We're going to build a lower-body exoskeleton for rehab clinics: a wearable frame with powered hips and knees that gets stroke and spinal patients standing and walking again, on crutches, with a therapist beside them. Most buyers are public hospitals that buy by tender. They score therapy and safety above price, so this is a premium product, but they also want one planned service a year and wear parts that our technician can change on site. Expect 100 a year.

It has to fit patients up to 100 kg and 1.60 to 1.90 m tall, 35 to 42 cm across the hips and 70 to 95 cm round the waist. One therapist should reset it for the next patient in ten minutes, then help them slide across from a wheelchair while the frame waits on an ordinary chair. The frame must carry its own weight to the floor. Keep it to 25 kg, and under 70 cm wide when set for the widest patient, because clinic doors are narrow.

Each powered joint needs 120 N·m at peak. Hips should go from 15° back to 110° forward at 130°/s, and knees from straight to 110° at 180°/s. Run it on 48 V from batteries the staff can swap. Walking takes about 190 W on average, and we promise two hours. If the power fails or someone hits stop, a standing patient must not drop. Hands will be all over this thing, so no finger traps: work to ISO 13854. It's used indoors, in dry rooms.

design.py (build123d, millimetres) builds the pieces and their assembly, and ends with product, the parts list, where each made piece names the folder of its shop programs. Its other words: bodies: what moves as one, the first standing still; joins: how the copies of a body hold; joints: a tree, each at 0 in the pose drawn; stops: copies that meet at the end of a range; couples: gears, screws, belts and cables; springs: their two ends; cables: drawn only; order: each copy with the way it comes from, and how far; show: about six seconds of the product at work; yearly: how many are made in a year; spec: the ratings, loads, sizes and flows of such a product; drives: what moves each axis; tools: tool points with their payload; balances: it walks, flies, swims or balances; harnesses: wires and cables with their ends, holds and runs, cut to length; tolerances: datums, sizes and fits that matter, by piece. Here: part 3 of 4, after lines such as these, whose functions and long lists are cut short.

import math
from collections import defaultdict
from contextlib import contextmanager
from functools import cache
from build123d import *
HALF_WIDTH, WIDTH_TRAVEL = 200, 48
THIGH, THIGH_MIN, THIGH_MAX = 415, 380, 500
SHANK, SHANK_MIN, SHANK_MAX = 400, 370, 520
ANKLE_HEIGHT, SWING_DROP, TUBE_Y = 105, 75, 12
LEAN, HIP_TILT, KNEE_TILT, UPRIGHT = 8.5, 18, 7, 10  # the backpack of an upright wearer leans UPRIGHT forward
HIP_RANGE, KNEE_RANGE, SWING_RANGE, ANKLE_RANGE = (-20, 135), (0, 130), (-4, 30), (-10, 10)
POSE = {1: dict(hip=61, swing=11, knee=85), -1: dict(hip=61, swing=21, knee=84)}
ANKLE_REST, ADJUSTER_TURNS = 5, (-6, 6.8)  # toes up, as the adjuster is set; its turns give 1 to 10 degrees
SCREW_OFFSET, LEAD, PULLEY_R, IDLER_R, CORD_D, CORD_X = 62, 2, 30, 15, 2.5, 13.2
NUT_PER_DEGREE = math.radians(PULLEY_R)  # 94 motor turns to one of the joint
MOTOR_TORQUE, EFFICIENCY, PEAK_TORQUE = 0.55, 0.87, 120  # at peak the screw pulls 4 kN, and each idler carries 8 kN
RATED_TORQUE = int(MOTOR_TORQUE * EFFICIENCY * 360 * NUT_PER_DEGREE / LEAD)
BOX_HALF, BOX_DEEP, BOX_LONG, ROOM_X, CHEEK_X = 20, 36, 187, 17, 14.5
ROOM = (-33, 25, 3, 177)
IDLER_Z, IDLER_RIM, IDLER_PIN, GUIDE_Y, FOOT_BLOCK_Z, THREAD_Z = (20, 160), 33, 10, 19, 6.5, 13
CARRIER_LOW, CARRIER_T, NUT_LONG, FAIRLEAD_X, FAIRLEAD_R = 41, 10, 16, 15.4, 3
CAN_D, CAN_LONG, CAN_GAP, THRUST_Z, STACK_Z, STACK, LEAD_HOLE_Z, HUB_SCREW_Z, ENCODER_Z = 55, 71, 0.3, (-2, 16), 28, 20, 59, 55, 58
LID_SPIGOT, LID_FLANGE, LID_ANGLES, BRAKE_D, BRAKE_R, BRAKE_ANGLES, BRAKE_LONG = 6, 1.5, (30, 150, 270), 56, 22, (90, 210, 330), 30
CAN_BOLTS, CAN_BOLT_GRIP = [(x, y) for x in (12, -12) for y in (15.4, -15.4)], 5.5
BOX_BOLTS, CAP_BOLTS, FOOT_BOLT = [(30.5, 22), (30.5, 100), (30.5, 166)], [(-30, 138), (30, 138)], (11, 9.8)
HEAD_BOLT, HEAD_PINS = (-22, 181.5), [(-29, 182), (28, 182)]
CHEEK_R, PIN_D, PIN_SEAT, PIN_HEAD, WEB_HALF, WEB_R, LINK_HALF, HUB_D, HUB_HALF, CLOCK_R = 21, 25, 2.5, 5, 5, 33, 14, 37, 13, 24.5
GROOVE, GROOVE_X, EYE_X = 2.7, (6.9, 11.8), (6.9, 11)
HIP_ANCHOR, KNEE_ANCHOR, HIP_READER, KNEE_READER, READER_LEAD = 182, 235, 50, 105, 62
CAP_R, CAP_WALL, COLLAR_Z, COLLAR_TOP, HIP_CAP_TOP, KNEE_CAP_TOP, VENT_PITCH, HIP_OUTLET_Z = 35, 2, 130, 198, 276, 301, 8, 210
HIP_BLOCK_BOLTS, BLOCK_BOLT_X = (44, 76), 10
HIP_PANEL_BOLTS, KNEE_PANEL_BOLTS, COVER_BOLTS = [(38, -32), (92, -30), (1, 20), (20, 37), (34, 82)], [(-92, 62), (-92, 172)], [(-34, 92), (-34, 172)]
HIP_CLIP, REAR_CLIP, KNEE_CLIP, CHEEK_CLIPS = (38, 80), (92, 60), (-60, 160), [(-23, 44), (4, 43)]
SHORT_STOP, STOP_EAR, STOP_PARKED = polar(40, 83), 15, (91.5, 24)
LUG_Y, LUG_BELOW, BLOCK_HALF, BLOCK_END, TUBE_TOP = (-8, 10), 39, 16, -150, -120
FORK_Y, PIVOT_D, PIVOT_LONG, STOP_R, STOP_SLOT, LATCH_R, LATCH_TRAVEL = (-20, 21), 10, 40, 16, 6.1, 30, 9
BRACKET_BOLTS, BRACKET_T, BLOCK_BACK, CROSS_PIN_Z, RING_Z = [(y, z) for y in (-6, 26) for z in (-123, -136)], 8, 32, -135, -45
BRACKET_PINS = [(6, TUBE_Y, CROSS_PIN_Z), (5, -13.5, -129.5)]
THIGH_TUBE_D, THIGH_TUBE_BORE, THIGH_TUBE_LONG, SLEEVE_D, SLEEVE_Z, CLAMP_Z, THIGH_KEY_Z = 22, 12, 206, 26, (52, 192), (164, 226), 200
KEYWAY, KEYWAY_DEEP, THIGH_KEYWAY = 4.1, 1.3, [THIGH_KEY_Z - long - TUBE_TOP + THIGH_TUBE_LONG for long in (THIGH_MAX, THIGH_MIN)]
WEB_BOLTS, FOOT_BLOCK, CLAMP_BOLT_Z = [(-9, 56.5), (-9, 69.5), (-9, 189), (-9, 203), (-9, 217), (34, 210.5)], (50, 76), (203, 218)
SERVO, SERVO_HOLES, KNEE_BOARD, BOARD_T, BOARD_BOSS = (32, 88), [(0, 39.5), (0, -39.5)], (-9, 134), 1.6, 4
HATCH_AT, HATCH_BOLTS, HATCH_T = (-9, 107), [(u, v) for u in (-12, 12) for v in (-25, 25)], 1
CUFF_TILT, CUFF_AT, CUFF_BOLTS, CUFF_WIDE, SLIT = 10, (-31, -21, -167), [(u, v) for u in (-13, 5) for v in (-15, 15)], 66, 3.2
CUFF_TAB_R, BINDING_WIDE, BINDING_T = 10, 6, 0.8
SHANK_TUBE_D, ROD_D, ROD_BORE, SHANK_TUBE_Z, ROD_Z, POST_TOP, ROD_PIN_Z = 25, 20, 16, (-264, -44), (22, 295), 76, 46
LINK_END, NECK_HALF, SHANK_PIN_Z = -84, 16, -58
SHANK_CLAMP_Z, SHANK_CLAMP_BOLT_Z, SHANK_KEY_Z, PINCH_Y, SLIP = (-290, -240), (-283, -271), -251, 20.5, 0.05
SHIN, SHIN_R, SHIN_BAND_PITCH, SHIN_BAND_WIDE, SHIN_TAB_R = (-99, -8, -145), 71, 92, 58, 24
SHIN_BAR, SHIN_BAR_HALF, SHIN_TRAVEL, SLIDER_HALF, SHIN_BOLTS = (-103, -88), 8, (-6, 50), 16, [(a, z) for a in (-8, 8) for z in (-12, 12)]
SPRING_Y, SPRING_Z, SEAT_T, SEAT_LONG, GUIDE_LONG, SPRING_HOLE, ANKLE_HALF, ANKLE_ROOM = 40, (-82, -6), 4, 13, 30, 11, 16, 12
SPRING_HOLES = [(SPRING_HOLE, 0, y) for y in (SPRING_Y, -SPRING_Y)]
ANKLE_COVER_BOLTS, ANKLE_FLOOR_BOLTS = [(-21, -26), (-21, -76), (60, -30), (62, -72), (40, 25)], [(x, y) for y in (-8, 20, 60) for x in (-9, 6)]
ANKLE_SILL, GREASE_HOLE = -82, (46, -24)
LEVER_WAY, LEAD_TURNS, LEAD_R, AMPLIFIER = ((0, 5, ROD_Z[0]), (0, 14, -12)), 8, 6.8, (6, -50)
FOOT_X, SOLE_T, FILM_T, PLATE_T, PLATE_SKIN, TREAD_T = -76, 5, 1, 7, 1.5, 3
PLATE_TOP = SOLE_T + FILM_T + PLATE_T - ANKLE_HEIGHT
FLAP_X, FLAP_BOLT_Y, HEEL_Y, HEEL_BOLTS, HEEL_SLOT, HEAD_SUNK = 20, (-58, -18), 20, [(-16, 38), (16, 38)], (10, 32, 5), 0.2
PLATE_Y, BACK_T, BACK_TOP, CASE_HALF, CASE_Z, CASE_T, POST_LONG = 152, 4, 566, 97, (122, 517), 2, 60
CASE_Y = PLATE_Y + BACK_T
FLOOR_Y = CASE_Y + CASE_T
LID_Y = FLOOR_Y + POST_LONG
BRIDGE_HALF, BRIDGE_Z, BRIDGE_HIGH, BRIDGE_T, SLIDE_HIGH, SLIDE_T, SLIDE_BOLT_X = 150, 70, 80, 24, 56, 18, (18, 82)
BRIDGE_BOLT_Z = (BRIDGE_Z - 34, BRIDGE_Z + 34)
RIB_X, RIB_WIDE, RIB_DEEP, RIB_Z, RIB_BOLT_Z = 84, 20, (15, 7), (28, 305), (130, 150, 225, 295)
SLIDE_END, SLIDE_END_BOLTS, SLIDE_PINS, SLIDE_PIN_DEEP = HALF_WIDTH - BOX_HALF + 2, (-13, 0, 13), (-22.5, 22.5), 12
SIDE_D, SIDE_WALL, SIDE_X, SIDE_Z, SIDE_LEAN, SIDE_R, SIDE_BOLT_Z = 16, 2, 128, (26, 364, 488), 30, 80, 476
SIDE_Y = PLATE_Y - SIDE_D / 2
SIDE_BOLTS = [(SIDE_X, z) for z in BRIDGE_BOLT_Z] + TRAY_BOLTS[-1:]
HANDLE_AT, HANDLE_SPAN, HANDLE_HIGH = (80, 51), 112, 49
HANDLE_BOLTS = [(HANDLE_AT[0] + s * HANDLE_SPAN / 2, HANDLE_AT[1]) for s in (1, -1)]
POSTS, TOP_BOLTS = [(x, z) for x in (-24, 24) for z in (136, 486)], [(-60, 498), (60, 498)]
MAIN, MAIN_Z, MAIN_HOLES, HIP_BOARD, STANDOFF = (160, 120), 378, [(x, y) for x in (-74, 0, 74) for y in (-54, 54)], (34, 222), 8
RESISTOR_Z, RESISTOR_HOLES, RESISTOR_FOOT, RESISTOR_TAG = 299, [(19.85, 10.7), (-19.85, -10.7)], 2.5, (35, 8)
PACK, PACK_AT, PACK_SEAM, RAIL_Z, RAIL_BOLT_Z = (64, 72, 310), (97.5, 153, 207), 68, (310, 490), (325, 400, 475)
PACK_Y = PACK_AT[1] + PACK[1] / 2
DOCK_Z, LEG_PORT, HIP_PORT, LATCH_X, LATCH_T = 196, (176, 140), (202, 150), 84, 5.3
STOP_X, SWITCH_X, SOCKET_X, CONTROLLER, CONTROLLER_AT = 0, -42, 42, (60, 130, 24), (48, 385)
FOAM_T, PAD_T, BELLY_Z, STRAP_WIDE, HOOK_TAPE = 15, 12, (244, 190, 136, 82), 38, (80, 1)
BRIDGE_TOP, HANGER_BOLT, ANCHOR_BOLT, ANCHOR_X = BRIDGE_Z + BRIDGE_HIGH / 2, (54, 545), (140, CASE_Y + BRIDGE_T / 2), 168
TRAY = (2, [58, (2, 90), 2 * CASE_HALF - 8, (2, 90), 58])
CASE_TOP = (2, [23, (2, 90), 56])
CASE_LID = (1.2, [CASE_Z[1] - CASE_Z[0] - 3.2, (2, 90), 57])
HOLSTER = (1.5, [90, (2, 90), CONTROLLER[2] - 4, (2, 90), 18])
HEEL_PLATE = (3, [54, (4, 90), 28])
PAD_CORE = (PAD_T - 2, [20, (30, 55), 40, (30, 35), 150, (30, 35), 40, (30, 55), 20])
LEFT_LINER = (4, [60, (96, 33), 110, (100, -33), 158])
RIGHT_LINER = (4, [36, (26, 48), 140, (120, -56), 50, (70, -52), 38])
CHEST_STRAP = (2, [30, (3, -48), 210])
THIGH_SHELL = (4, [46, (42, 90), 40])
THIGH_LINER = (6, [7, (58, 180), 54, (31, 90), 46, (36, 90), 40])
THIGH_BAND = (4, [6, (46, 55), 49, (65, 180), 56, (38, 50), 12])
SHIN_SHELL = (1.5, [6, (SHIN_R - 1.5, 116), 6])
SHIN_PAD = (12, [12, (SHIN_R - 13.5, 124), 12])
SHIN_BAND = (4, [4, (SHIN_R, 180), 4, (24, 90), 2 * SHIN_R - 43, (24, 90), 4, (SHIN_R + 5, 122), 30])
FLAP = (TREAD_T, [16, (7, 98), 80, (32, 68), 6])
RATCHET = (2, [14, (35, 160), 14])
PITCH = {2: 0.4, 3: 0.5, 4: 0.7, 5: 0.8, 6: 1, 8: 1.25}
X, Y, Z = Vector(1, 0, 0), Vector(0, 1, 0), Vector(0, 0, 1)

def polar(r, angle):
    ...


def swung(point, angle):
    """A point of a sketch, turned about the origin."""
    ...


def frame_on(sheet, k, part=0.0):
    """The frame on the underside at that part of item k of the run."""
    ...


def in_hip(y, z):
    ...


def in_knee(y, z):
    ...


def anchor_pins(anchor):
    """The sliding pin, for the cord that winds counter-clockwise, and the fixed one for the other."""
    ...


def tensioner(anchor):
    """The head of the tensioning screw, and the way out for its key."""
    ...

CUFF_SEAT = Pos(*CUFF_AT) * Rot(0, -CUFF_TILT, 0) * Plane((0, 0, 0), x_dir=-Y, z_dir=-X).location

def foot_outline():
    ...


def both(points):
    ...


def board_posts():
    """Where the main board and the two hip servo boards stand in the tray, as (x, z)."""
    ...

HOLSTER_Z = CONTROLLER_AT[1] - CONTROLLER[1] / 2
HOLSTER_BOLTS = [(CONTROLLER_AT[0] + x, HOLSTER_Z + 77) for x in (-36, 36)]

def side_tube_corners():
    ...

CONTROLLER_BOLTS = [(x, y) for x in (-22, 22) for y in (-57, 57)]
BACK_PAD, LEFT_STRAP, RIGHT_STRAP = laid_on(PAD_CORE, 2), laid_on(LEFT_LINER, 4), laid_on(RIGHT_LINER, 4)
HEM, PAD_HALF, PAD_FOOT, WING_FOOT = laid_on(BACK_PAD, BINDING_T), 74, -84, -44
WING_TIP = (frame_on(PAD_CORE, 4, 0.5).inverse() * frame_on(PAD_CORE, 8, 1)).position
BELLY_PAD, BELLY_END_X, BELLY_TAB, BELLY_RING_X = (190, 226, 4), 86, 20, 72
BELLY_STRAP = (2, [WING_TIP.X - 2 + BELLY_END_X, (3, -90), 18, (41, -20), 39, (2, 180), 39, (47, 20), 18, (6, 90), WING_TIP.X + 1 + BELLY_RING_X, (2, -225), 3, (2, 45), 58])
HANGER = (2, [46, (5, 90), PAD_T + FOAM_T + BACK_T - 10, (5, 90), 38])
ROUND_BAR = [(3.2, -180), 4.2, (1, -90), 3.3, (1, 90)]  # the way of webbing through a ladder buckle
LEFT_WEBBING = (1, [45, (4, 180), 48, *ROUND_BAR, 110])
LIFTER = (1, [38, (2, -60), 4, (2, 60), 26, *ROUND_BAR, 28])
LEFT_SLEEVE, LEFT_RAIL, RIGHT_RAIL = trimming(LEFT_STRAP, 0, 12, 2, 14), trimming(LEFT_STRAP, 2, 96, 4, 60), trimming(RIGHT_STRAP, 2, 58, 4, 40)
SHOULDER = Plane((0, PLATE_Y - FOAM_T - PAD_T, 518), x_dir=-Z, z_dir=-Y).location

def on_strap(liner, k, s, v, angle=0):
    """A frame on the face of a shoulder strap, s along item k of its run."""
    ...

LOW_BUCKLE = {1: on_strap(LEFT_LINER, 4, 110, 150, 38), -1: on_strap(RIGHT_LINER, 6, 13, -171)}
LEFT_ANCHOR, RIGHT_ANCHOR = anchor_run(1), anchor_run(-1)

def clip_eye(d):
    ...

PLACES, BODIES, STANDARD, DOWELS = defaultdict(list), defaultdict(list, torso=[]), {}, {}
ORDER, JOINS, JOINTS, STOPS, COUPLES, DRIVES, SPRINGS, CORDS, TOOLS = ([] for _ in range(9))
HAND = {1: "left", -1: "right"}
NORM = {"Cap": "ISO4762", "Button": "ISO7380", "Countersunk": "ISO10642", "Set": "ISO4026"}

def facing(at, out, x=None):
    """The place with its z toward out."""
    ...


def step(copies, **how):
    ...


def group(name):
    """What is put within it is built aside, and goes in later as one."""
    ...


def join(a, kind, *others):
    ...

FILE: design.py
class Link:
    """A frame on a body. All is laid out for the left side; the right side is its reflection."""

    def __init__(self, body, frame, side=1):
        self.body, self.frame, self.side = body, frame, side

    def on(self, place=Location(), body=None):
        return Link(f"{HAND[self.side]} {body}" if body else self.body, self.frame * place, self.side)

    def at(self, *point):
        p = (self.frame * Pos(*point)).position
        return Vector(self.side * p.X, p.Y, p.Z)

    def way(self, v):
        return (self.at(*v) - self.at(0, 0, 0)).normalized()

    def place(self, piece, at=Location(), even="x"):
        """Adds a copy. even: the piece's own axis that the reflection turns round."""
        here, s = self.on(at), self.side
        piece = piece.format(HAND[s]).capitalize() if "{}" in piece else piece
        PLACES[piece].append(facing(here.at(0, 0, 0), here.way(Z) * (s if even == "z" else 1), here.way(X) * (s if even == "x" else 1)))
        BODIES[self.body].append(copy := f"{piece}-{len(PLACES[piece])}")
        return copy

    def bring(self, copies, way, travel=60):
        """The step that puts copies in, from one way or along a list of moves."""
        if isinstance(way, list):
            return step(copies, path=[self.way(v) * Vector(v).length for v in way])
        return step(copies, **{"from": self.way(way), "travel": travel})

    def put(self, piece, at=Location(), way=None, travel=60, even="x"):
        copy = self.place(piece, at, even)
        return self.bring(copy, way, travel) if way is not None else step(copy)

    def screws(self, kind, d, long, points, out, way=None):
        STANDARD[name := f"{kind} screw M{d}x{long}"] = f"{NORM[kind]} M{d}x{long}"
        return self.bring([self.place(name, facing(p, out)) for p in points], way or out, long + 10)

    def washered(self, long, points, out):
        """M4 screws with wide washers, on straps."""
        self.bring([self.place("Wide washer", facing(p, out)) for p in points], out, 10)
        return self.screws("Button", 4, long, [Vector(p) + out for p in points], out)

    def pins(self, d, long, points, out, fixed_in, way=None):
        """Dowels that begin at the points and come in from out. m6 in H7 is a transition fit, so retaining compound keeps them."""
        DOWELS[name := f"Dowel {d}x{long}"] = d, long
        return self.bring([join(self.place(name, facing(p, out)), "glue", fixed_in) for p in points], way or out, long + 5)

    def hinge(self, name, moves, axis, travel=None, drawn=0, kind="hinge", **more):
        name = f"{HAND[self.side]} {name}"
        JOINTS.append({"name": name, "type": kind, "on": self.body, "moves": moves.body, "at": moves.at(0, 0, 0), "axis": moves.way(axis) * (self.side if kind == "hinge" else 1),
                       **({"range": [end - drawn for end in travel]} if travel else {}), **more})
        return name

    def slide(self, *words, **more):
        return self.hinge(*words, kind="slide", **more)

    def clip(self, d, at, out, cable_way, long=6):
        """A P-clip with its screw; gives the hold for a harness."""
        here = self.on(facing(at, out, cable_way))
        copy = here.put(f"P-clip {d}", way=Z, travel=20)
        here.screws("Button", 3, long, [(0, 0, 1.6)], Z)
        return {"by": copy, "at": here.at(*clip_eye(d)), "along": here.way(X)}


def raised(side):
    """Lengths are set, and the ankle rocks freely, with the foot off the floor."""
    return {f"{HAND[side]} knee": -70}


def stops(low, high=None):
    """The copies that meet at each end of the last joint."""
    STOPS.extend({"joint": JOINTS[-1]["name"], "at": at, "between": pair} for at, pair in zip(JOINTS[-1]["range"], (low, high or low)))


def cord_way(start, idler, turn, wind, pin):
    """A cord's corners in the side view: from the carrier round an idler, then round the pulley to its anchor pin."""
    def arc(centre, r, a, b, sense):
        sweep_angle = (sense * (b - a)) % 360
        count = math.ceil(sweep_angle / 30)
        return [Vector(*centre) + Vector(*polar(r, a + sense * sweep_angle * k / count)) for k in range(count + 1)]

    heading = math.degrees(math.atan2(-idler[1], -idler[0]) + math.asin((turn * IDLER_R - wind * PULLEY_R) / math.hypot(*idler)))
    return ([Vector(*start), *arc(idler, IDLER_R, 0 if start[0] > idler[0] else 180, heading - 90 * turn, turn)],
            [*arc((0, 0), PULLEY_R, heading - 90 * wind, math.degrees(math.atan2(pin[1], pin[0])) - 24 * wind, wind), Vector(*pin)])


def build_drive(joint, housing, link, angle, turned):
    """One powered joint. Motor, ball screw, nut, cords, pulleys and link follow each other; the nut runs toward the motor in flexion."""
    knee, name = joint == "knee", f"{HAND[housing.side]} {joint}"
    place, travel, anchor, reader_angle = (in_knee, KNEE_RANGE, KNEE_ANCHOR, KNEE_READER) if knee else (in_hip, HIP_RANGE, HIP_ANCHOR, HIP_READER)
    box = housing.on(Pos(0, *place(0, 0)) * Rot(0, 0, 180 * knee))
    motor = housing.on(Pos(0, *place(0, BOX_LONG)))
    shaft = motor.on(body=f"{joint} screw")
    nut_z = CARRIER_LOW + (angle - travel[0]) * NUT_PER_DEGREE
    nut = box.on(Pos(0, 0, nut_z), f"{joint} nut")
    axles = [box.on(facing((0, -IDLER_R, z), X), f"{joint} idler {k}") for k, z in enumerate(IDLER_Z, 1)]

    with group(f"{name} cartridge") as cartridge:
        ball_screw, ball_nut = step([shaft.place("Ball screw", Pos(0, 0, -BOX_LONG)), nut.place("Ball nut")])
        _, inner = motor.bring([motor.place("Thrust pair outer", Pos(0, 0, THRUST_Z[0])), shaft.place("Thrust pair inner", Pos(0, 0, THRUST_Z[0]))], Z, 95)
        join(inner, "press", ball_screw)
        shaft.put("Lock nut", Pos(0, 0, THRUST_Z[1]), Z, 75)
        head_block = box.put("Head block", Pos(0, 0, ROOM[3]), -Z, 190)
        can = motor.put("Motor can", way=Z, travel=90)
        motor.screws("Cap", 4, 16, [(x, y, -CAN_BOLT_GRIP) for x, y in CAN_BOLTS], -Z)
        box.pins(6, 40, [(-BOX_HALF, *p) for p in HEAD_PINS], X, head_block)
        join(box.put("Guide rod", Pos(0, GUIDE_Y, ROOM[2]), [Z * -12, Y * 30]), "glue", head_block)
        carrier = nut.put("Nut carrier", way=-Z, travel=140)
        join(nut.put("Guide bush", Pos(0, GUIDE_Y, 0), -Z, 140), "press", carrier)
        end_block = box.put("End block", Pos(0, 0, FOOT_BLOCK_Z), -Z, 20)
        join(box.put("Needle bearing 6", Pos(0, 0, FOOT_BLOCK_Z), -Z, 20), "press", end_block)
        hub = shaft.put("Rotor hub", Pos(0, 0, STACK_Z), Z, 65)
        shaft.screws("Set", 4, 6, [(0, -9.5, HUB_SCREW_Z)], -Y, [Y * -30])
        stator, rotor = motor.bring([motor.place("Stator", Pos(0, 0, STACK_Z)), shaft.place("Rotor", Pos(0, 0, STACK_Z))], Z)
        join(stator, "glue", can)
        join(rotor, "glue", hub)
        lid_z = CAN_LONG - LID_SPIGOT
        ring, encoder = motor.bring([shaft.place("Encoder ring", Pos(0, 0, ENCODER_Z)), motor.place("Encoder reader", Pos(0, 0, lid_z - 5))], Z, 40)
        join(ring, "glue", hub)
        join(encoder, "glue", motor.put("Motor lid", Pos(0, 0, lid_z), Z, 30))
        join(motor.put("Motor sleeve", facing((0, 25.1, LEAD_HOLE_Z), Y), Y, 10), "glue", can)
        for a in LID_ANGLES:
            motor.screws("Button", 3, 8, [(*polar(CAN_D / 2, a), lid_z + LID_SPIGOT / 2)], (*polar(1, a), 0))
        if knee:
            seat = Pos(0, 0, CAN_LONG + LID_FLANGE)
            brake, disc_hub = motor.bring([motor.place("Brake body", seat), shaft.place("Brake rotor", seat * Pos(0, 0, 2))], Z, 30)
            join(disc_hub, "glue", ball_screw)  # the flat carries the torque; retaining compound keeps it in place
            motor.screws("Cap", 3, 35, [(*polar(BRAKE_R, a), CAN_LONG + LID_FLANGE + BRAKE_LONG) for a in BRAKE_ANGLES], Z)
    idlers, idler_groups = [], []
    for axle in axles:
        with group(axle.body) as built:
            idlers.append(axle.put("Idler"))
            for z, way in ((6.6, Z), (-16.6, -Z)):
                join(axle.put("Needle bearing 10", Pos(0, 0, z), way, 14), "press", idlers[-1])
        idler_groups.append(built)
    with group(f"{name} head") as head:
        arm = link.put("{} hip link" if joint == "hip" else "Knee link")
        link.pins(4, 24, [(-12, *polar(-CLOCK_R, anchor))], X, arm)
        _, fixed = link.bring([link.place("Anchor pin", facing((0, *p), X)) for p in anchor_pins(anchor)], X, 30)
        join(fixed, "glue", arm)
        at, out = tensioner(anchor)
        link.put("Key screw 16", facing(at, out), out, 60)
        for out in (X, -X):
            seat = facing((0, 0, 0), out, (0, *polar(1, anchor)))
            join(link.put("Needle bearing 25", seat * Pos(0, 0, HUB_HALF - 12.2), out, 15), "press", arm)
            pulley = link.put("Pulley", seat, out, 20, "y")
            link.put("Thrust washer", seat * Pos(0, 0, HUB_HALF), out, 10)  # grease keeps it until the pin is in
        join(link.put("Code ring", seat * Pos(0, 0, HUB_HALF), -X, 10), "glue", pulley)
    with group(f"{name} drive") as drive:
        inner_half = housing.put(f"{{}} {joint} inner half")
        reader = join(housing.put("Joint reader", facing((-ROOM_X, 0, 0), X, (0, *polar(1, reader_angle))), X, 30, "y"), "glue", inner_half)
        housing.bring([cartridge, *idler_groups], X)
        housing.pins(IDLER_PIN, 40, [(BOX_HALF, *place(-IDLER_R, z)) for z in IDLER_Z], -X, inner_half)  # each is carried by both halves
        housing.bring(head, X, 40)
        outer_half = housing.put(f"{{}} {joint} outer half", way=X, travel=40)
        housing.put("Joint pin", facing((-BOX_HALF, 0, 0), X), -X, 45)
        housing.screws("Countersunk", 5, 2 * BOX_HALF + PIN_HEAD, [(BOX_HALF, 0, 0)], X)
        housing.screws("Cap", 4, 25, [(BOX_HALF - 4.5, *place(*p)) for p in BOX_BOLTS], X)
        for s in (1, -1):
            housing.screws("Countersunk", 3, 8, [(s * BOX_HALF, *place(*p)) for p in (FOOT_BOLT, HEAD_BOLT)], X * s)

    housing.hinge(joint, link, X if knee else -X, travel, angle)
    DRIVES.append({"joint": name, "by": [stator, rotor], "rated": RATED_TORQUE, "peak": PEAK_TORQUE, "speed": 200 if knee else 150, "brake": knee})
    stroke = housing.slide(f"{joint} nut", nut, Z, [(end - angle) * NUT_PER_DEGREE for end in travel])
    COUPLES.append({"follows": stroke, "drive": name, "ratio": NUT_PER_DEGREE, "cable": True})
    COUPLES.append({"follows": housing.hinge(f"{joint} screw", shaft, Z * housing.side), "drive": stroke, "ratio": -360 / LEAD, "between": [ball_screw, ball_nut], "unit": True})
    for k, axle in enumerate(axles, 1):
        housing.hinge(f"{joint} idler {k}", axle, Z)
    # Each cord is heat-set HMPE of 11 kN, which is made for sheaves of 8 diameters and more; each of its legs carries 0.75 kN in walking and 2 kN at peak.
    # The tensioner sets both cords to 1 kN a leg, so neither goes slack, and has 5 left for bedding-in. They are changed at the yearly service.
    wind = 1 if knee else -1
    eyes = [swung(p, turned) for p in anchor_pins(anchor)][::wind]
    for sense, idler_z, face, eye, groove_x, eye_x in zip((1, -1), IDLER_Z[::-1], (CARRIER_T, 0), eyes, GROOVE_X, EYE_X):
        free, wound = cord_way(place(0, nut_z + face), place(-IDLER_R, idler_z), -sense * wind, sense * wind, eye)
        leg = ([(nut.body, FAIRLEAD_X - 1.6, Vector(*place(0, nut_z + CARRIER_T / 2))), (nut.body, CORD_X, free[0])] + [(housing.body, CORD_X, p) for p in free[1:]] + [(housing.body, groove_x, p) for p in wound[:-2]]
               + [(link.body, groove_x, wound[-2]), (link.body, eye_x, wound[-1])])
        bight = [(nut.body, nut.at(*polar(CORD_X, sense * a), CARRIER_T - face - sense * CORD_D / 2)) for a in range(0, 181, 30)[::-wind]]
        points = [(body, housing.at(x, p.X, p.Y)) for body, x, p in leg[::-1]] + bight + [(body, housing.at(-x, p.X, p.Y)) for body, x, p in leg]
        CORDS.append({"d": CORD_D, "finish": "dark grey plastic",
                      "through": [[body, p, (points[min(k + 1, len(points) - 1)][1] - points[max(k - 1, 0)][1]).normalized()] for k, (body, p) in enumerate(points)]})
    return dict(group=drive, housing=housing, motor=motor, link=arm, inner=inner_half, outer=outer_half, stator=stator, encoder=encoder, reader=reader, brake=knee and brake)


def fit_cap_half(joint, drive, s):
    """s: 1 for the outer half, -1 for the inner one, which slides down over the motor."""
    cap = drive["motor"].on(Pos(0, 0, -BOX_LONG))
    cap.put(f"{joint.capitalize()} cap {HAND[s * cap.side]} half", way=X if s > 0 else [X * -11, Z * 180, X * 80] if joint == "hip" else [X * -11, Z * 125, X * -30, Y * -110], travel=32)
    cap.screws("Button", 3, 5, [(s * (BOX_HALF + CAP_WALL), y, z) for y, z in CAP_BOLTS], X * s, (joint, s) == ("hip", -1) and [X * -70, Y * -60, Z * 500])
    if (joint, s) == ("hip", 1):
        seat = cap.on(facing((0, 44, HIP_OUTLET_Z), Y, X))
        drive["outlet"] = {"by": seat.put("Loom grommet", way=-X, travel=15), "at": seat.at(0, 0, CAP_WALL / 2), "along": seat.way(Z)}

def build_foot(shank):
    """The foot plate with its binding, and the sprung ankle with the shank rod."""
    arms = shank.on(Rot(-ANKLE_REST, 0, 0))
    foot = arms.on(body="foot")
    setting = arms.on(Pos(0, -SPRING_Y, 0), "ankle adjuster")
    middle = foot.on(Pos(FOOT_X, 0, PLATE_TOP))
    with group(f"{shank.body} with lever") as post:
        lever = shank.put("Ankle lever")
        join(shank.put("Ankle bush", facing((0.05 - ANKLE_ROOM, 0, 0), X), X, 30), "press", lever)
        arms.screws("Set", 6, 16, [(0, SPRING_Y, SPRING_Z[1] + 16)], Z)
        rod = join(shank.put("Shank rod", Pos(0, 0, ROD_Z[0]), Z, 60, "y"), "glue", lever)
        shank.pins(5, 24, [(-ANKLE_ROOM, 0, ROD_PIN_Z)], X, lever)
        join(shank.put("Rod collar", Pos(0, 0, POST_TOP), Z, 230), "glue", lever)
        stud, = setting.screws("Set", 6, 40, [(0, 0, SPRING_Z[1])], -Z)
        join(setting.put("Ankle adjuster", Pos(0, 0, 47.5), Z, 20), "glue", stud)  # high-strength threadlocker
        join(setting.put("Jam nut", Pos(0, 0, SPRING_Z[1] + SEAT_T), -Z, 15), "glue", stud)  # it bears on the seat, and meets the lever as the spring goes slack
    stacks, seats = [], []
    for arm, y, which in ((arms, SPRING_Y, "rear"), (setting, -SPRING_Y, "front")):
        with group(f"{foot.body} {which} spring") as stack:
            foot.put("Spring foot", Pos(0, y, SPRING_Z[0] - SEAT_T))
            SPRINGS.append({"copy": foot.put("Die spring", Pos(0, y, SPRING_Z[0]), Z, GUIDE_LONG), "from": [foot.body, foot.at(0, y, SPRING_Z[0])], "to": [arm.body, arms.at(0, y, SPRING_Z[1])]})
            seats.append(Link(arm.body, arms.frame, arm.side).put("Spring seat", facing((0, y, SPRING_Z[1] + SEAT_T), -Z), Z, SEAT_LONG))
        stacks.append(stack)
    with group(foot.body) as built:
        plate = foot.put("{} foot plate", Pos(0, 0, PLATE_TOP - PLATE_T))
        box = foot.put("{} ankle box", way=Z)
        foot.screws("Countersunk", 5, 16, [(x, y, PLATE_TOP - PLATE_T) for x, y in ANKLE_FLOOR_BOLTS], -Z)
        join(foot.put("Lead sleeve", Pos(0, AMPLIFIER[0], PLATE_TOP - PLATE_T), -Z, 20), "glue", plate)
        film = join(foot.put("Sensor film", Pos(0, 0, SOLE_T - ANKLE_HEIGHT + FILM_T * (foot.side < 0)), -Z, 10, "z"), "glue", plate)
        for piece in ("Sole", "Toe bumper"):
            join(foot.put(piece, Pos(0, 0, SOLE_T * (foot.side < 0) - ANKLE_HEIGHT), -Z, 10, "z"), "glue", film)
        amplifier = join(foot.put("Foot amplifier", facing((-ANKLE_ROOM, *AMPLIFIER), X, Y), X, 30), "glue", box)
        foot.bring(stacks, [Z * 2.2, X * 40])
        step(post, **{"from": foot.way(X)}, travel=40, aside={seat: foot.way(-Z) * (SEAT_T + 0.5) for seat in seats})  # the draw rods hold the seats down until the cover is on
        pin, = foot.pins(10, 32, [(ANKLE_HALF, 0, 0)], -X, box)
        foot.put("{} ankle cover", way=X, travel=20)
        foot.screws("Button", 4, 10, [(ANKLE_HALF, y, z) for y, z in ANKLE_COVER_BOLTS], X)
        foot.screws("Button", 4, 5, [(-ANKLE_HALF, *GREASE_HOLE)], -X)  # closes the grease hole
        foot.bring([join(foot.place("Sole plug", Pos(x, y, 1 - ANKLE_HEIGHT)), "press", plate) for _, x, y in SPRING_HOLES], -Z, 15)
        join(foot.put("Toe tread", Pos(0, 0, PLATE_TOP + TREAD_T * (foot.side < 0)), Z, 10, "z"), "glue", plate)
        join(middle.put("Arch tread", way=Z), "glue", plate)
        middle.put("Heel plate", facing((0, HEEL_Y, 0), Z, Y), Z, even="y")
        middle.screws("Countersunk", 4, 8, [(x, y, HEEL_PLATE[0] - HEAD_SUNK) for x, y in HEEL_BOLTS], Z)
        flaps = []
        for s in (1, -1):
            edge = Link(foot.body, facing(middle.at(0, 0, 0), middle.way(Z), middle.way(X) * foot.side))
            flaps.append(edge.put(f"{HAND[s].capitalize()} flap", facing((s * FLAP_X, 0, 0), Z, X * s), Z, 140))
            heads = [(s * (FLAP_X + 8), y, FLAP[0] - HEAD_SUNK) for y in FLAP_BOLT_Y]
            edge.bring([edge.place("Flush washer", Pos(*p)) for p in heads], Z, 10)
            edge.screws("Countersunk", 4, 8, heads, Z)
        crown = middle.on(Pos(0, -98, (frame_on(FLAP, 3) * Pos(0, 0, RATCHET[1][1][0])).position.Z + RATCHET[1][1][0] + RATCHET[0]) * Rot(180, 0, 0) * frame_on(RATCHET, 1, 0.5).inverse())
        strap, _ = middle.bring([crown.place("Ratchet strap", even="y"), crown.place("Ratchet buckle", frame_on(RATCHET, 1) * Rot(180, 0, 0), "y")], Z)
        join(strap, "sew", *flaps)
    shank.hinge("ankle", foot, -X, ANKLE_RANGE, after=raised(shank.side))
    stops([lever, box])
    shank.hinge("ankle setting", setting.on(Pos(0, 0, 16)), Z, [360 * turns for turns in ADJUSTER_TURNS], kind="screw", pitch=PITCH[6])
    TOOLS.append({"on": plate, "at": middle.at(0, -40, 0), "payload_kg": 7})  # a 100 kg patient's limp leg, as the foot plate feels it in swing
    return dict(group=built, rod=rod, amplifier=amplifier, film=film, pin=pin, lever=lever, foot=foot, shank=shank)


def sewn_band(wrap, limb, band, label):
    """A cuff's band, with its binding and its hook tape sewn on."""
    with group(f"{wrap.body} {label}") as built:
        copy = wrap.put(f"{limb} band", even="y")
        for piece, at in ((f"{limb} binding", Pos(0, 0, -BINDING_T)), (f"{limb} hook tape", frame_on(band, -3) * Pos(0, 0, band[0]))):
            join(wrap.put(piece, at, Y, 80, "y"), "sew", copy)
    return built, copy


def build_shin_support(shank):
    """The arm on the shank tube, its bar and slider, the padded shell and its two bands."""
    middle = shank.on(Pos(*SHIN), "shin cuff")
    front = middle.on(facing((0, -SHIN_R, 0), Y, X))
    bands = {s: sewn_band(front.on(Pos(0, s * SHIN_BAND_PITCH / 2, -SHIN_BAND[0]) * frame_on(SHIN_BAND, 1, 0.5).inverse()), "Shin", SHIN_BAND, label) for s, label in ((1, "lower band"), (-1, "upper band"))}
    with group(f"{shank.body} cuff") as cuff:
        slider = middle.put("Shin slider")
        shell = front.put("Shin shell", frame_on(SHIN_SHELL, 1, 0.5).inverse(), Z, even="y")
        for a, v in SHIN_BOLTS:
            middle.screws("Button", 4, 8, [(*polar(SHIN_R - SHIN_SHELL[0] - 0.1, a - 90), v)], (*polar(-1, a - 90), 0))
        join(front.put("Shin pad", Pos(0, 0, SHIN_SHELL[0]) * frame_on(SHIN_PAD, 1, 0.5).inverse(), Z, even="y"), "glue", shell)
        for s, (built, band) in bands.items():
            front.bring(built, Y * s, 80)
            join(band, "glue", shell)
    with group(f"{shank.body} support") as support:
        arm = shank.put("Shin arm", Pos(0, 0, SHIN[2]), even="z")
        shank.bring(cuff, -X, 90)
        seat = middle.on(facing((0, SHIN_BAR[0] - SHIN[1], 0), -Y, X))
        seat.put("Washer M6", way=Z, travel=10)
        lock, = seat.screws("Button", 6, 25, [(0, 0, 1.6)], Z)
    shank.slide("shin cuff", seat, -X, SHIN_TRAVEL, holds_by=[slider, arm])
    stops([lock, arm])
    return support, arm


def fit_thigh_cuff(thigh):
    seat = thigh.on(CUFF_SEAT)
    thigh.put("{} cuff bracket", way=-X, travel=30)
    thigh.screws("Button", 5, 16, [(-BLOCK_HALF - BRACKET_T, y, z) for y, z in BRACKET_BOLTS], -X)
    start = frame_on(THIGH_SHELL, 0, 0.5).inverse()
    shell = seat.put("Thigh shell", start, Z, 20, "y")
    seat.screws("Button", 5, 12, [(u, v, THIGH_SHELL[0]) for u, v in CUFF_BOLTS], Z)
    join(seat.put("Thigh liner", start * frame_on(THIGH_SHELL, 1) * Pos(0, 0, THIGH_SHELL[0]) * frame_on(THIGH_LINER, 5).inverse(), Z - X, 20, "y"), "glue", shell)
    wrap = seat.on(start * frame_on(THIGH_SHELL, 2) * Pos(0, 0, -THIGH_BAND[0]) * frame_on(THIGH_BAND, 2).inverse())
    built, band = sewn_band(wrap, "Thigh", THIGH_BAND, "band")
    seat.bring(built, Y, 80)
    join(band, "glue", shell)


def build_leg(torso, bridge):
    pose = POSE[torso.side]
    slide = torso.on(body="hip")
    hip = slide.on(Pos(HALF_WIDTH, 0, 0) * Rot(-HIP_TILT, 0, 0))
    turned = HIP_TILT - UPRIGHT - pose["hip"]
    link = hip.on(Rot(turned, 0, 0), "hip link")
    thigh = link.on(Pos(0, 0, -SWING_DROP) * Rot(0, -pose["swing"], 0) * Pos(0, 0, SWING_DROP), "upper thigh")
    lower = thigh.on(Pos(0, 0, -THIGH), "lower thigh")
    knee = lower.on(Rot(KNEE_TILT, 0, 0))
    shank = lower.on(Rot(pose["knee"], 0, 0), "upper shank")
    rod = shank.on(Pos(0, 0, -SHANK), "lower shank")

    width = len(JOINTS)
    hip_drive = build_drive("hip", hip, link, pose["hip"], turned)
    with group(hip.body) as hip_group:
        step(hip_drive["group"])
        join(link.put("Latch bush", facing((0, LUG_Y[0], -SWING_DROP - LATCH_R), Y), -Y, 20), "press", hip_drive["link"])
        hip.put("{} hip block", way=Y, travel=30)
        for z, grip, long in zip(HIP_BLOCK_BOLTS, (10, 35), (20, 45)):
            hip.screws("Cap", 6, long, [(x, SCREW_OFFSET + BOX_DEEP + grip, z) for x in (BLOCK_BOLT_X, -BLOCK_BOLT_X)], Y, [Y * 90])
        bar = slide.put("Width slide", Pos(0, CASE_Y, BRIDGE_Z), -X, 20, "z")
        slide.pins(6, 32, [(SLIDE_END - SLIDE_PIN_DEEP, CASE_Y + SLIDE_T / 2, BRIDGE_Z + z) for z in SLIDE_PINS], X, bar, [X * 55])
        for d, heights in ((8, SLIDE_END_BOLTS[1:2]), (6, SLIDE_END_BOLTS[::2])):
            slide.screws("Cap", d, 40, [(HALF_WIDTH + BOX_HALF - 10, CASE_Y + SLIDE_T / 2, BRIDGE_Z + z) for z in heights], X)
        hip.put("Hip panel", facing((BOX_HALF + (hip.side < 0), 0, 0), X, Y), X, 10, "z")
        hip.screws("Button", 3, 5, [(BOX_HALF + 1, *p) for p in HIP_PANEL_BOLTS], X)
        hip.screws("Button", 5, 2 * BOX_HALF, [(BOX_HALF + 1, *STOP_PARKED)], X)  # the stop screw, parked
        join(hip.put("Reader sleeve", facing((-BOX_HALF, *polar(READER_LEAD, HIP_READER)), X), -X, 10), "glue", hip_drive["inner"])
        clips = {"hip": hip.clip(10, (-BOX_HALF, *HIP_CLIP), -X, (0, *polar(1, 20))), "rear": hip.clip(3, (-BOX_HALF, *REAR_CLIP), -X, Y)}
        join(hip.put("Hip pad", facing((-BOX_HALF - 12 * (hip.side > 0), 0, 0), X, Y), -X, 20, "z"), "glue", hip_drive["inner"])  # hook-and-loop tape
    slide.bring(hip_group, X, 160)
    slide.bring([slide.place("Washer M8", facing((x, CASE_Y + BRIDGE_T, BRIDGE_Z), Y)) for x in SLIDE_BOLT_X], Y, 10)
    locks = slide.screws("Cap", 8, 20, [(x, CASE_Y + BRIDGE_T + 1.6, BRIDGE_Z) for x in SLIDE_BOLT_X], Y)
    torso.slide("hip width", slide.on(Pos(80, CASE_Y + SLIDE_T / 2, BRIDGE_Z)), X, (0, WIDTH_TRAVEL), holds_by=[bar, bridge])
    stops([locks[0], bridge])
    JOINTS.insert(width, JOINTS.pop())

    swing = len(JOINTS)
    knee_drive = build_drive("knee", knee, shank, pose["knee"], pose["knee"] - KNEE_TILT)
    telescope = len(JOINTS)
    foot = build_foot(rod)
    support, shin_arm = build_shin_support(shank)
    with group(f"{lower.body} sleeve") as guide:
        sleeve_foot = lower.put("{} sleeve foot")
        outer_tube = join(lower.put("Thigh sleeve", Pos(0, TUBE_Y, SLEEVE_Z[0]), Z, 30), "glue", sleeve_foot)
        clamp = join(lower.put("{} thigh clamp", way=Z, travel=35), "glue", outer_tube)
    with group(thigh.body) as upper:
        block = thigh.put("{} swing block")
        tube = join(thigh.put("Thigh tube", Pos(0, TUBE_Y, TUBE_TOP - THIGH_TUBE_LONG), -Z, 45, "y"), "glue", block)
        for (d, y, z), long in zip(BRACKET_PINS, (40, 24)):  # both stand out for the cuff bracket; the long one is the tube's cross pin too
            thigh.pins(d, long, [(-BLOCK_HALF - BRACKET_T, y, z)], X, block, -X)
        latch = thigh.on(facing((0, FORK_Y[0], -SWING_DROP - LATCH_R), -Y))
        bolt = latch.on(body="latch pin")
        plunger = latch.bring([latch.place("Latch body"), bolt.place("Latch pin")], Z, 15)
    with group(f"{HAND[torso.side]} leg") as leg:
        step(knee_drive["group"])
        lower.bring(guide, Y, 70)
        lower.screws("Countersunk", 5, 16, [(-BOX_HALF, *p) for p in WEB_BOLTS], -X)
        board_at = knee.on(facing((BOARD_BOSS - CHEEK_X, *KNEE_BOARD), X, Y))
        board = board_at.put("Servo board", way=Z, travel=40)
        board_at.screws("Button", 3, 8, [(u, v, BOARD_T) for u, v in SERVO_HOLES], Z)
        hatch = knee.on(facing((-BOX_HALF, *HATCH_AT), -X, Y))
        hatch.put("Web hatch", way=Z, travel=10)
        hatch.screws("Button", 3, 5, [(u, v, HATCH_T) for u, v in HATCH_BOLTS], Z)
        knee.put("Knee panel", facing((BOX_HALF + (knee.side < 0), 0, 0), X, Y), X, 10, "z")
        knee.screws("Button", 3, 5, [(BOX_HALF + 1, *p) for p in KNEE_PANEL_BOLTS], X)
        shank_tube = join(shank.put("Shank tube", Pos(0, 0, SHANK_TUBE_Z[0]), -Z, 50, "y"), "glue", knee_drive["link"])
        shank.pins(6, 2 * NECK_HALF, [(-NECK_HALF, 0, SHANK_PIN_Z)], X, knee_drive["link"])
        shank.bring(support, -Z, 180)
        collar = join(shank.put("{} shank clamp", way=-Z, travel=50), "glue", shank_tube)
        shank.bring(foot["group"], -Z, 210)
        shank_key = shank.put("Key screw 8", facing((KEYWAY_DEEP - ROD_D / 2 - 8.2, 0, SHANK_KEY_Z), -X), -X, 15)
        shank.screws("Cap", 5, 20, [(12, PINCH_Y, z) for z in (SHIN[2] - 10, SHIN[2] + 10, *SHANK_CLAMP_BOLT_Z)], X)
        join(shank_tube, "clamp", shin_arm)
        lower.bring(upper, Z, 140)
        thigh_key = lower.put("Key screw 10", facing((KEYWAY_DEEP - THIGH_TUBE_D / 2 - 10.2, TUBE_Y, THIGH_KEY_Z), -X), -X, 15)
        lower.screws("Cap", 5, 25, [(CHEEK_X, 28, z) for z in CLAMP_BOLT_Z], X)
        clips["collar"] = knee.clip(10, (BOX_HALF + 1, *KNEE_CLIP), X, (0, *polar(1, 50)))
        clips["cheek"], clips["foot"] = knee.clip(10, (BOX_HALF, *CHEEK_CLIPS[0]), X, -Z), knee.clip(3, (BOX_HALF, *CHEEK_CLIPS[1]), X, Z)
    thigh.bring(leg, -Z, 60)
    thigh.put("Pivot screw", facing((0, FORK_Y[1] - PIVOT_LONG, -SWING_DROP), Y), Y)  # its shoulder lies in both cheeks and stops 1 short, so the nut draws the fork onto the lug for friction
    thigh.put("Washer M8", facing((0, FORK_Y[0], -SWING_DROP), -Y), -Y, 15)
    thigh.put("Pivot nut", facing((0, FORK_Y[0] - 1.6, -SWING_DROP), -Y), -Y, 12)
    stop_pin, = thigh.pins(6, 40, [(0, FORK_Y[0] + 0.5, -SWING_DROP - STOP_R)], Y, block)
    clips["ring"] = {"by": "tape", "on": link.put("Cable ring", facing((0, -20, RING_Z), -Y, X), -Y, 15), "at": link.at(0, -45, RING_Z), "along": link.way(Z)}  # a hook-and-loop wrap

    link.hinge("abduction", thigh.on(Pos(0, 0, -SWING_DROP)), -Y, SWING_RANGE, pose["swing"], holds_by=[block, hip_drive["link"]])
    stops([stop_pin, hip_drive["link"]])
    JOINTS.insert(swing, JOINTS.pop())
    thigh.slide("thigh length", lower.on(Pos(0, TUBE_Y, THIGH_KEY_Z)), -Z, (THIGH_MIN, THIGH_MAX), THIGH, holds_by=[clamp, tube], after=raised(torso.side))
    stops([thigh_key, tube])
    JOINTS.insert(swing + 1, JOINTS.pop())
    shank.slide("shank length", rod.on(Pos(0, 0, SHANK + SHANK_KEY_Z)), -Z, (SHANK_MIN, SHANK_MAX), SHANK, holds_by=[collar, foot["rod"]], after=raised(torso.side))
    stops([shank_key, foot["rod"]])
    JOINTS.insert(telescope + 2, JOINTS.pop())
    latch.slide("latch", bolt, -Z, (0, LATCH_TRAVEL), holds_by=plunger, after={f"{HAND[torso.side]} abduction": -pose["swing"], **raised(torso.side)})
    return dict(hip=hip_drive, knee=knee_drive, foot=foot, clips=clips, board=board, torso=torso, link=link, thigh=thigh, lower=lower, shank=shank)


def build_frame(torso):
    """Back plate, bridge, ribs, side tubes and the electronics case, still open."""
    plate = torso.put("Back plate", facing((0, CASE_Y, 0), -Y, X))
    with group("bridge") as built:
        bridge = torso.put("Pelvic bridge", Pos(0, CASE_Y, BRIDGE_Z))
        torso.bring([torso.place("Handle", facing((x, CASE_Y + BRIDGE_T, z), Y, X)) for x, z in both([HANDLE_AT])], Y, 20)
        torso.screws("Countersunk", 6, 16, [(x, CASE_Y + SLIDE_T, z) for x, z in both(HANDLE_BOLTS)], -Y)
    torso.bring(built, Y)
    torso.screws("Button", 5, 16, [(0, PLATE_Y, z) for z in BRIDGE_BOLT_Z], -Y)
    torso.bring([torso.place("Back rib", Pos(x, PLATE_Y, 0)) for x in (RIB_X, -RIB_X)], -Y, 20)
    torso.screws("Cap", 5, 40, [(x, CASE_Y + BRIDGE_T, z) for x in (RIB_X, -RIB_X) for z in BRIDGE_BOLT_Z], Y)
    with group("tray") as built:
        tray = torso.put("Case tray", facing((0, CASE_Y, 0), Y, -X) * frame_on(TRAY, 2, 0.5).inverse())
        torso.bring([join(torso.place("Board standoff", facing((x, CASE_Y, z), Y)), "press", tray) for x, z in board_posts()], -Y, 12)
        sink = torso.on(facing((0, FLOOR_Y, RESISTOR_Z), Y, -X))
        sink.bring([join(sink.place("Clinch nut M3", facing((u, v, -CASE_T), -Z)), "press", tray) for u, v in RESISTOR_HOLES], -Z, 10)
        resistor = sink.put("Brake resistor", way=Z, travel=70)
        sink.screws("Cap", 3, 6, [(u, v, RESISTOR_FOOT) for u, v in RESISTOR_HOLES], Z)
    torso.bring(built, Y, 30)
    sides = [Link("torso", torso.frame, s) for s in (1, -1)]
    docks, holds = [], [{}, {}]
    for half, held in zip(sides, holds):
        for long, heights in ((16, RIB_BOLT_Z[:-1]), (12, RIB_BOLT_Z[-1:])):
            half.screws("Button", 5, long, [(RIB_X, FLOOR_Y, z) for z in heights], Y)
        with group(f"{HAND[half.side]} side tube") as built:
            tube = half.put("Side tube", Pos(0, SIDE_Y, 0), even="y")
            for (x, z), out in zip(side_tube_corners()[::3], (-Z, Z)):
                join(half.put("Tube plug", facing((x, SIDE_Y, z), out), out, 10), "press", tube)
            for z in BELLY_Z[half.side > 0::2]:
                seat = half.on(facing((SIDE_X + SIDE_D / 2, SIDE_Y, z), X, Y))
                seat.put("Strap loop", way=Z, travel=10, even="y")
                seat.screws("Button", 5, 25, [(0, 0, 2)], Z)
                seat.put("Nut M5", facing((0, 0, -SIDE_D), -Z), -Z, 10)
        half.bring([half.place("Tube spacer", facing((SIDE_X, PLATE_Y, z), Y)) for z in BRIDGE_BOLT_Z], -Y, 10)
        half.bring(built, -Y, 20)
        half.screws("Button", 5, 30, [(x, PLATE_Y - SIDE_D, z) for x, z in SIDE_BOLTS], -Y)
        half.put("Nut M5", facing((RIB_X, FLOOR_Y, SIDE_BOLT_Z), Y), Y, 70)
        half.put("Pack rail", Pos(CASE_HALF, PACK_Y, 0), X, 20, "y")
        half.screws("Button", 4, 8, [(CASE_HALF - CASE_T, PACK_Y, z) for z in RAIL_BOLT_Z], -X)
        docks.append(half.put("Pack dock", Pos(CASE_HALF, PACK_Y, DOCK_Z), X, 20, "y"))
        half.screws("Button", 3, 8, [(CASE_HALF - CASE_T, PACK_Y + y, DOCK_Z) for y in (-15, 15)], -X)
        for name, port in (("leg", LEG_PORT), ("loom", HIP_PORT)):
            seat = half.on(facing((CASE_HALF - CASE_T, *port), X))
            held[name] = {"by": join(seat.put(f"{name.capitalize()} grommet", way=Z, travel=10), "snap", tray), "at": seat.at(0, 0, CASE_T / 2), "along": seat.way(Z)}
        for name, at, out, high in (("battery", (CASE_HALF - CASE_T, 200, 270), -X, 7.5), ("bus", (68, FLOOR_Y, 220), Y, 8.5)):
            seat = half.on(facing(at, out, Z))
            held[name] = {"tie": join(seat.put("Tie mount", way=Z, travel=70), "glue", tray), "at": seat.at(0, 0, high), "along": seat.way(X)}
        held["angle"] = {**held["battery"], "at": held["battery"]["at"] + half.way(X) * 4.8 + half.way(Y) * 6.5}  # beside the battery lead, under the same tie
    torso.bring([torso.place("Lid post", facing((x, FLOOR_Y, z), Y)) for x, z in POSTS], Y, 70)
    torso.screws("Button", 4, 16, [(x, PLATE_Y, z) for x, z in POSTS], -Y)
    with group("case top") as built:
        top = torso.put("Case top", facing((0, FLOOR_Y, CASE_Z[1] - CASE_TOP[1][0] - 4), Y, Z))
        torso.bring([join(torso.place("Clinch nut", facing((x, PACK_Y, CASE_Z[1] - CASE_T), -Z)), "press", top) for x in (LATCH_X, -LATCH_X)], -Z, 10)
    torso.bring(built, Y, 70)
    torso.screws("Button", 4, 8, [(x, FLOOR_Y + CASE_T, z) for x, z in TOP_BOLTS], Y)
    controls = [torso.put(piece, Pos(x, PACK_Y, CASE_Z[1]), Z, 40) for piece, x in (("Stop button", STOP_X), ("Power switch", SWITCH_X), ("Controller socket", SOCKET_X))]
    torso.bring([torso.place("Panel nut", Pos(x, PACK_Y, CASE_Z[1] - CASE_T - 3)) for x in (STOP_X, SWITCH_X, SOCKET_X)], [Z * -34, Y * 50])
    boards = [torso.put(piece, facing((x, CASE_Y + STANDOFF, z), Y, X if x else -X), Y, 70) for piece, x, z in (("Main board", 0, MAIN_Z), ("Servo board", *HIP_BOARD), ("Servo board", -HIP_BOARD[0], HIP_BOARD[1]))]
    torso.screws("Button", 3, 6, [(x, CASE_Y + STANDOFF + BOARD_T, z) for x, z in board_posts()], Y)
    return dict(plate=plate, bridge=bridge, sides=sides, docks=docks, holds=holds, controls=controls, boards=boards, resistor=resistor, sink=sink)


def close_case(torso, frame):
    """Lid, hand controller and the two battery packs."""
    back = LID_Y + CASE_LID[0]
    with group("lid") as built:
        lid = torso.put("Case lid", facing((0, back, CASE_Z[1]), -Y, -Z))
        torso.bring([join(torso.place("Clinch nut", facing((x, LID_Y, z), -Y)), "press", lid) for x, z in HOLSTER_BOLTS], -Y, 10)
        holster = torso.put("Holster", facing((CONTROLLER_AT[0], back, HOLSTER_Z + 2 + HOLSTER[1][0]), Y, -Z), Y, 10)
        torso.screws("Button", 4, 6, [(x, back + HOLSTER[0], z) for x, z in HOLSTER_BOLTS], Y)
    torso.bring(built, Y, 70)
    torso.screws("Button", 4, 8, [(x, back, z) for x, z in POSTS], Y)
    held = torso.on(facing((CONTROLLER_AT[0], back + HOLSTER[0], CONTROLLER_AT[1]), Y, -X))
    with group("hand controller") as built:
        case = held.put("Controller case")
        held.bring([join(held.place("Threaded insert", facing((x, y, 3), -Z)), "press", case) for x, y in CONTROLLER_BOLTS], -Z, 10)
        join(held.put("Keypad", Pos(0, 0, CONTROLLER[2] - 2.4), -Z, 30), "glue", case)
        held.put("Controller back", way=-Z, travel=10)
        held.screws("Countersunk", 3, 8, [(x, y, 0) for x, y in CONTROLLER_BOLTS], -Z)
    torso.bring(built, [Z * 24, Y * 40])
    join(case, "rests", holster)
    for half in frame["sides"]:
        pack = half.on(Pos(*PACK_AT), "pack")
        with group(pack.body) as built:
            shell = pack.put("{} pack case")
            join(pack.put("Cell block", Pos(0, PACK[1] / 2, 0), -Z, 250, "y"), "glue", shell)
            join(pack.put("{} pack foot", way=-Z, travel=70), "glue", shell)
        half.bring(built, Z, 320)
        seat = Pos(LATCH_X, PACK_Y, CASE_Z[1] + 0.8)  # on a washer, which lifts the button clear of the printed pack
        latch = half.on(seat, "pack latch")
        half.put("Washer M4", Pos(LATCH_X, PACK_Y, CASE_Z[1]), Z, 10)
        button = latch.put("Pack latch", way=Z, travel=10, even="y")
        washer = half.put("Wave washer", seat * Pos(0, 0, LATCH_T), Z, 10)
        half.put("Shoulder screw", seat, Z, 20)
        turn = half.hinge("pack latch", latch, Z, holds_by=[washer, button])
        half.slide("pack", pack.on(Pos(4, PACK[1] / 2, 200)), Z, (0, 290), after={turn: 90}, comes_out=True, holds_by="hand")  # let go, it drops back onto its dock
    join(step(torso.place("Coiled lead"), in_place="threaded"), "press", frame["controls"][2])  # its push-pull plug latches, and its other end is wired to the keypad


def threaded(buckle, webbing):
    """The place of webbing that turns round the buckle's bar."""
    return buckle * Pos(-8, 0, webbing[0]) * Rot(0, 180, 0) * frame_on(webbing, webbing[1].index(ROUND_BAR[0])).inverse()


def dress(torso, frame):
    """Pads and straps. The pads only cushion; each strap's pull goes into the frame."""
    back = PLATE_Y - FOAM_T
    front, belly = back - PAD_T, back - WING_TIP.Z - 1
    foam = join(torso.put("Back foam", facing((0, PLATE_Y, 0), -Y, X), -Y, 30), "glue", frame["plate"])
    with group("harness") as built:
        core = join(torso.put("Pad core", facing((0, back, 0), -Y, X) * frame_on(PAD_CORE, 4, 0.5).inverse()), "glue", foam)
        pad = join(torso.put("Back pad", facing((0, back - PAD_CORE[0], 0), -Y, X) * frame_on(BACK_PAD, 4, 0.5).inverse(), -Y, 90), "glue", core)
        join(torso.put("Lower hem", facing((0, front, 0), -Y, X) * frame_on(HEM, 4, 0.5).inverse(), -Y, 90), "sew", pad)
        for piece, kind in (("Lumbar pad", "glue"), ("Spine pad", "sew"), ("Upper hem", "sew")):
            join(torso.put(piece, facing((0, front, 0), -Y, X), -Y, 90), kind, pad)
        hang, webbings = torso.on(SHOULDER), []
        trimmings = {1: (on_strap(LEFT_LINER, 1, -LEFT_SLEEVE[1][0], 0), on_strap(LEFT_LINER, 3, -LEFT_RAIL[1][0], 0)), -1: (on_strap(RIGHT_LINER, 2, 0, 0), on_strap(RIGHT_LINER, 3, -RIGHT_RAIL[1][0], 0))}
        for s, sheet in ((1, LEFT_LINER), (-1, RIGHT_LINER)):
            title, top_buckle = HAND[s].capitalize(), on_strap(sheet, 0, 16, s * HANGER_BOLT[0], 180)
            liner = join(hang.put(f"{title} shoulder liner", way=Z, travel=30), "sew", pad)
            strap = join(hang.put(f"{title} shoulder strap", Pos(0, 0, sheet[0]), Z, 30), "sew", liner)
            hanger = join(torso.put("Hanger strap", facing((s * HANGER_BOLT[0], front - HANGER[0], BACK_TOP + 2 - HANGER[1][0]), Y, Z), Z), "sew", pad)
            for piece, spot in (("Ladder buckle", top_buckle), ("Ladder buckle", LOW_BUCKLE[s]), *zip((f"{title} strap sleeve", f"{title} strap rail"), trimmings[s])):
                join(hang.on(spot).put(piece, way=Z, travel=15), "sew", strap)
            join(step(hang.place("Lifter strap", threaded(top_buckle, LIFTER)), in_place="threaded"), "sew", hanger)
            webbings.append(step(hang.place(f"{title} side webbing", threaded(LOW_BUCKLE[s], LEFT_WEBBING)), in_place="threaded"))
            if s > 0:
                join(hang.on(on_strap(sheet, 2, 44, 52, -60)).put("Chest buckle", way=Z, travel=15), "sew", strap)
        chest = hang.on(frame_on(RIGHT_LINER, 2, 0.76) * Pos(0, -112, -CHEST_STRAP[0]))
        strap = join(chest.put("Chest strap", way=Y, travel=30), "sew", liner)
        join(chest.on(frame_on(CHEST_STRAP, 2, 0.96) * Pos(0, 0, CHEST_STRAP[0])).put("Chest buckle", way=Z, travel=15), "sew", strap)
    torso.bring(built, Z, 700)
    torso.washered(8, [(x, CASE_Y + HANGER[0], z) for x, z in both([HANGER_BOLT])], Y)
    for s, webbing in zip((1, -1), webbings):
        anchor = torso.place(f"{HAND[s].capitalize()} anchor strap", facing((s * ANCHOR_BOLT[0], CASE_Y + BRIDGE_T, BRIDGE_TOP), Z, -Y))
        join(step(anchor, in_place="threaded"), "sew", webbing)
    torso.washered(8, [(x, y, BRIDGE_TOP + LEFT_ANCHOR[0]) for x, y in both([ANCHOR_BOLT])], Z)
    CORDS.append({"d": 3, "finish": "black rubber", "through": [["torso", torso.at(x, front - 6, z), torso.way(way)] for x, z, way in ((-32, BACK_TOP, -Z), (0, 490, X), (32, BACK_TOP, Z))]})  # the pad's carrying cord
    straps, (long, thick) = {1: [], -1: []}, HOOK_TAPE
    for z, s in zip(BELLY_Z, (-1, 1, -1, 1)):
        start = torso.on(facing((-s * BELLY_END_X, belly - thick * (s < 0), z), -Y, X * s))
        straps[s].append(strap := step(start.place("Belly strap"), in_place="threaded"))
        end = frame_on(BELLY_STRAP, -4)
        join(step(start.place("D-ring", end * Pos(0, 0, -2)), along=strap), "linked", strap)
        closure = [Pos(BELLY_TAB + k * long, 0, -thick) for k in range(2)] if s < 0 else []
        for at in (end * Pos(-long - 10, 0, BELLY_STRAP[0]), *closure):
            join(step(start.place("Hook tape", at), in_place="threaded"), "sew", strap)
    join(torso.put("Belly pad", facing((0, belly, sum(BELLY_Z) / len(BELLY_Z)), Y, X), [Y * 4, Z * -400]), "sew", *straps[1])


def seat_height():
    """The hip axis above the floor, when the lower sole just stands on it."""
    def lowest(pose):
        foot = Rot(-LEAN - UPRIGHT - pose["hip"], 0, 0) * Pos(0, 0, -SWING_DROP) * Rot(0, -pose["swing"], 0) * Pos(0, 0, SWING_DROP - THIGH) * Rot(pose["knee"], 0, 0) * Pos(0, 0, -SHANK)
        foot *= Rot(-ANKLE_REST, 0, 0) * Pos(0, 0, -ANKLE_HEIGHT)
        return foot_outline().moved(foot).bounding_box().min.Z

    return -min(map(lowest, POSE.values()))


TORSO = Link("torso", Pos(0, 0, seat_height()) * Rot(-LEAN, 0, 0))
FRAME = build_frame(TORSO)
LEGS = [build_leg(half, FRAME["bridge"]) for half in FRAME["sides"]]
for leg in LEGS:
    fit_cap_half("hip", leg["hip"], 1)
WIRED = ORDER[-1]["put"][0]
for leg in LEGS:
    for joint, s in (("hip", -1), ("knee", 1), ("knee", -1)):
        fit_cap_half(joint, leg[joint], s)
    leg["knee"]["housing"].put("{} driver cover", way=X, travel=45)
    leg["knee"]["housing"].screws("Button", 3, 6, [(BOX_HALF + 3, *p) for p in COVER_BOLTS], X)
    fit_thigh_cuff(leg["thigh"])
dress(TORSO, FRAME)
close_case(TORSO, FRAME)


# ================================================================ wiring
PINS = {"bus": "+48V +48V +48V CANH CANL GND GND GND +24V ENABLE".split(), "motor": ["U", "V", "W"], "encoder": "+5V GND ENC_A ENC_B ENC_Z".split(), "brake": ["+24V", "BRAKE"],
        "sensor": "+5V GND RS_A RS_B".split(), "stop": ["+12V", "COIL"], "switch": ["SWITCH_IN", "SWITCH_OUT"], "controller": "HAND_12V GND HAND_H HAND_L".split(), "film": ["EXCITE", "TOE", "HEEL"],
        "resistor": ["DUMP_LOW", "DUMP"], "foot": "+5V GND RS_A RS_B".split()}
# For each kind of lead: its wires' size, the amps in each, and their colours
WIRE = {"bus": ("AWG18 silicone", (2, 2, 2, 0.05, 0.05, 2, 2, 2, 0.5, 0.01), "red red red white blue black black black orange green"),
        "motor": ("AWG18 silicone", (5.5,) * 3, "red white black"), "encoder": ("AWG32 PTFE", (0.03,) * 5, "red black white green yellow"), "brake": ("AWG26 PTFE", (0.5,) * 2, "orange blue"),
        "sensor": ("AWG28 PTFE", (0.05,) * 4, "red black white green"), "stop": ("AWG22", (0.6,) * 2, "yellow yellow"), "switch": ("AWG22", (0.5,) * 2, "red red"),
        "controller": ("AWG24", (0.2,) * 4, "yellow black white blue"), "film": ("AWG28 PTFE", (0.01,) * 3, "red white green"), "battery": ("AWG10 silicone", (40,) * 2, "black red"),
        "pilot": ("AWG24", (0.3,) * 2, "yellow yellow"), "foot": ("AWG30", (0.05,) * 4, "red black white green")}
# The signals that run in a cable of their own: its kind, its diameter and their pins. A screen ends on the board's ground pin.
CABLE = {"bus": ("2x0.08 twisted pair robot cable, 120 ohm", 2.8, (4, 5)), "encoder": ("5x0.05 screened cable", 2.2, (1, 2, 3, 4, 5)),
         "foot": ("4x0.05 twisted pair screened coiled robot cable, PUR", 2, (1, 2, 3, 4))}
HARNESSES = []


def wires(kind, a, b, nets=None):
    """The single wires and the cable of one kind of lead."""
    (size, amps, colours), (name, d, pins) = WIRE[kind], CABLE.get(kind, ("", 0, ()))
    rows = list(enumerate(zip(nets or PINS[kind], colours.split(), amps), 1))
    cores = [[net, str(k), str(k), colour, current] for k, (net, colour, current) in rows if k in pins]
    return ([[net, f"{a}.{k}", f"{b}.{k}", f"{size} {colour}", current] for k, (net, colour, current) in rows if k not in pins],
            [{"kind": name, "d": d, "from": a, "to": b, "cores": cores}] * bool(cores))


def socket(board, number, **more):
    return {"board": board, "ref": f"J{number}", **more}


def lead_on(copy, link, at, out, by="lead", row=X, pitch=0.9):
    return {"on": copy, "by": by, "at": link.at(*at), "out": link.way(out), "row": link.way(row), "pitch": pitch}


def plug_on(copy, link, at, out, by, row=X):
    return {"on": copy, "by": by, "at": link.at(*at), "out": link.way(out), "row": link.way(row), "fitted_in_place": True}


def hold(link, at, way, **how):
    return {"at": link.at(*at), "along": link.way(way), **how}


def via(link, *points):
    return [link.at(*p) for p in points]


def harness(name, ends, holds, runs, *leads, after=WIRED):
    single, cables = (sum(lists, []) for lists in zip(*leads))
    HARNESSES.append({"name": name, "after": after, "ends": ends, "holds": holds, "runs": runs, "wires": single, "cables": cables})

def motor_ends(drive, board):
    motor = drive["motor"]
    return {"motor": lead_on(drive["stator"], motor, (0, 21.5, LEAD_HOLE_Z - 2), Y, pitch=2.4), "phases": socket(board, 2, fitted_in_place=True),
            "encoder": plug_on(drive["encoder"], motor, (0, 19, LEAD_HOLE_Z + 2.5), Y, "JST SH 5"), "steps": socket(board, 3, fitted_in_place=True)}


def bus_wires(number):
    return wires("bus", "main", "servo", [f"+48V_{number}>+48V" if net == "+48V" else net for net in PINS["bus"]])
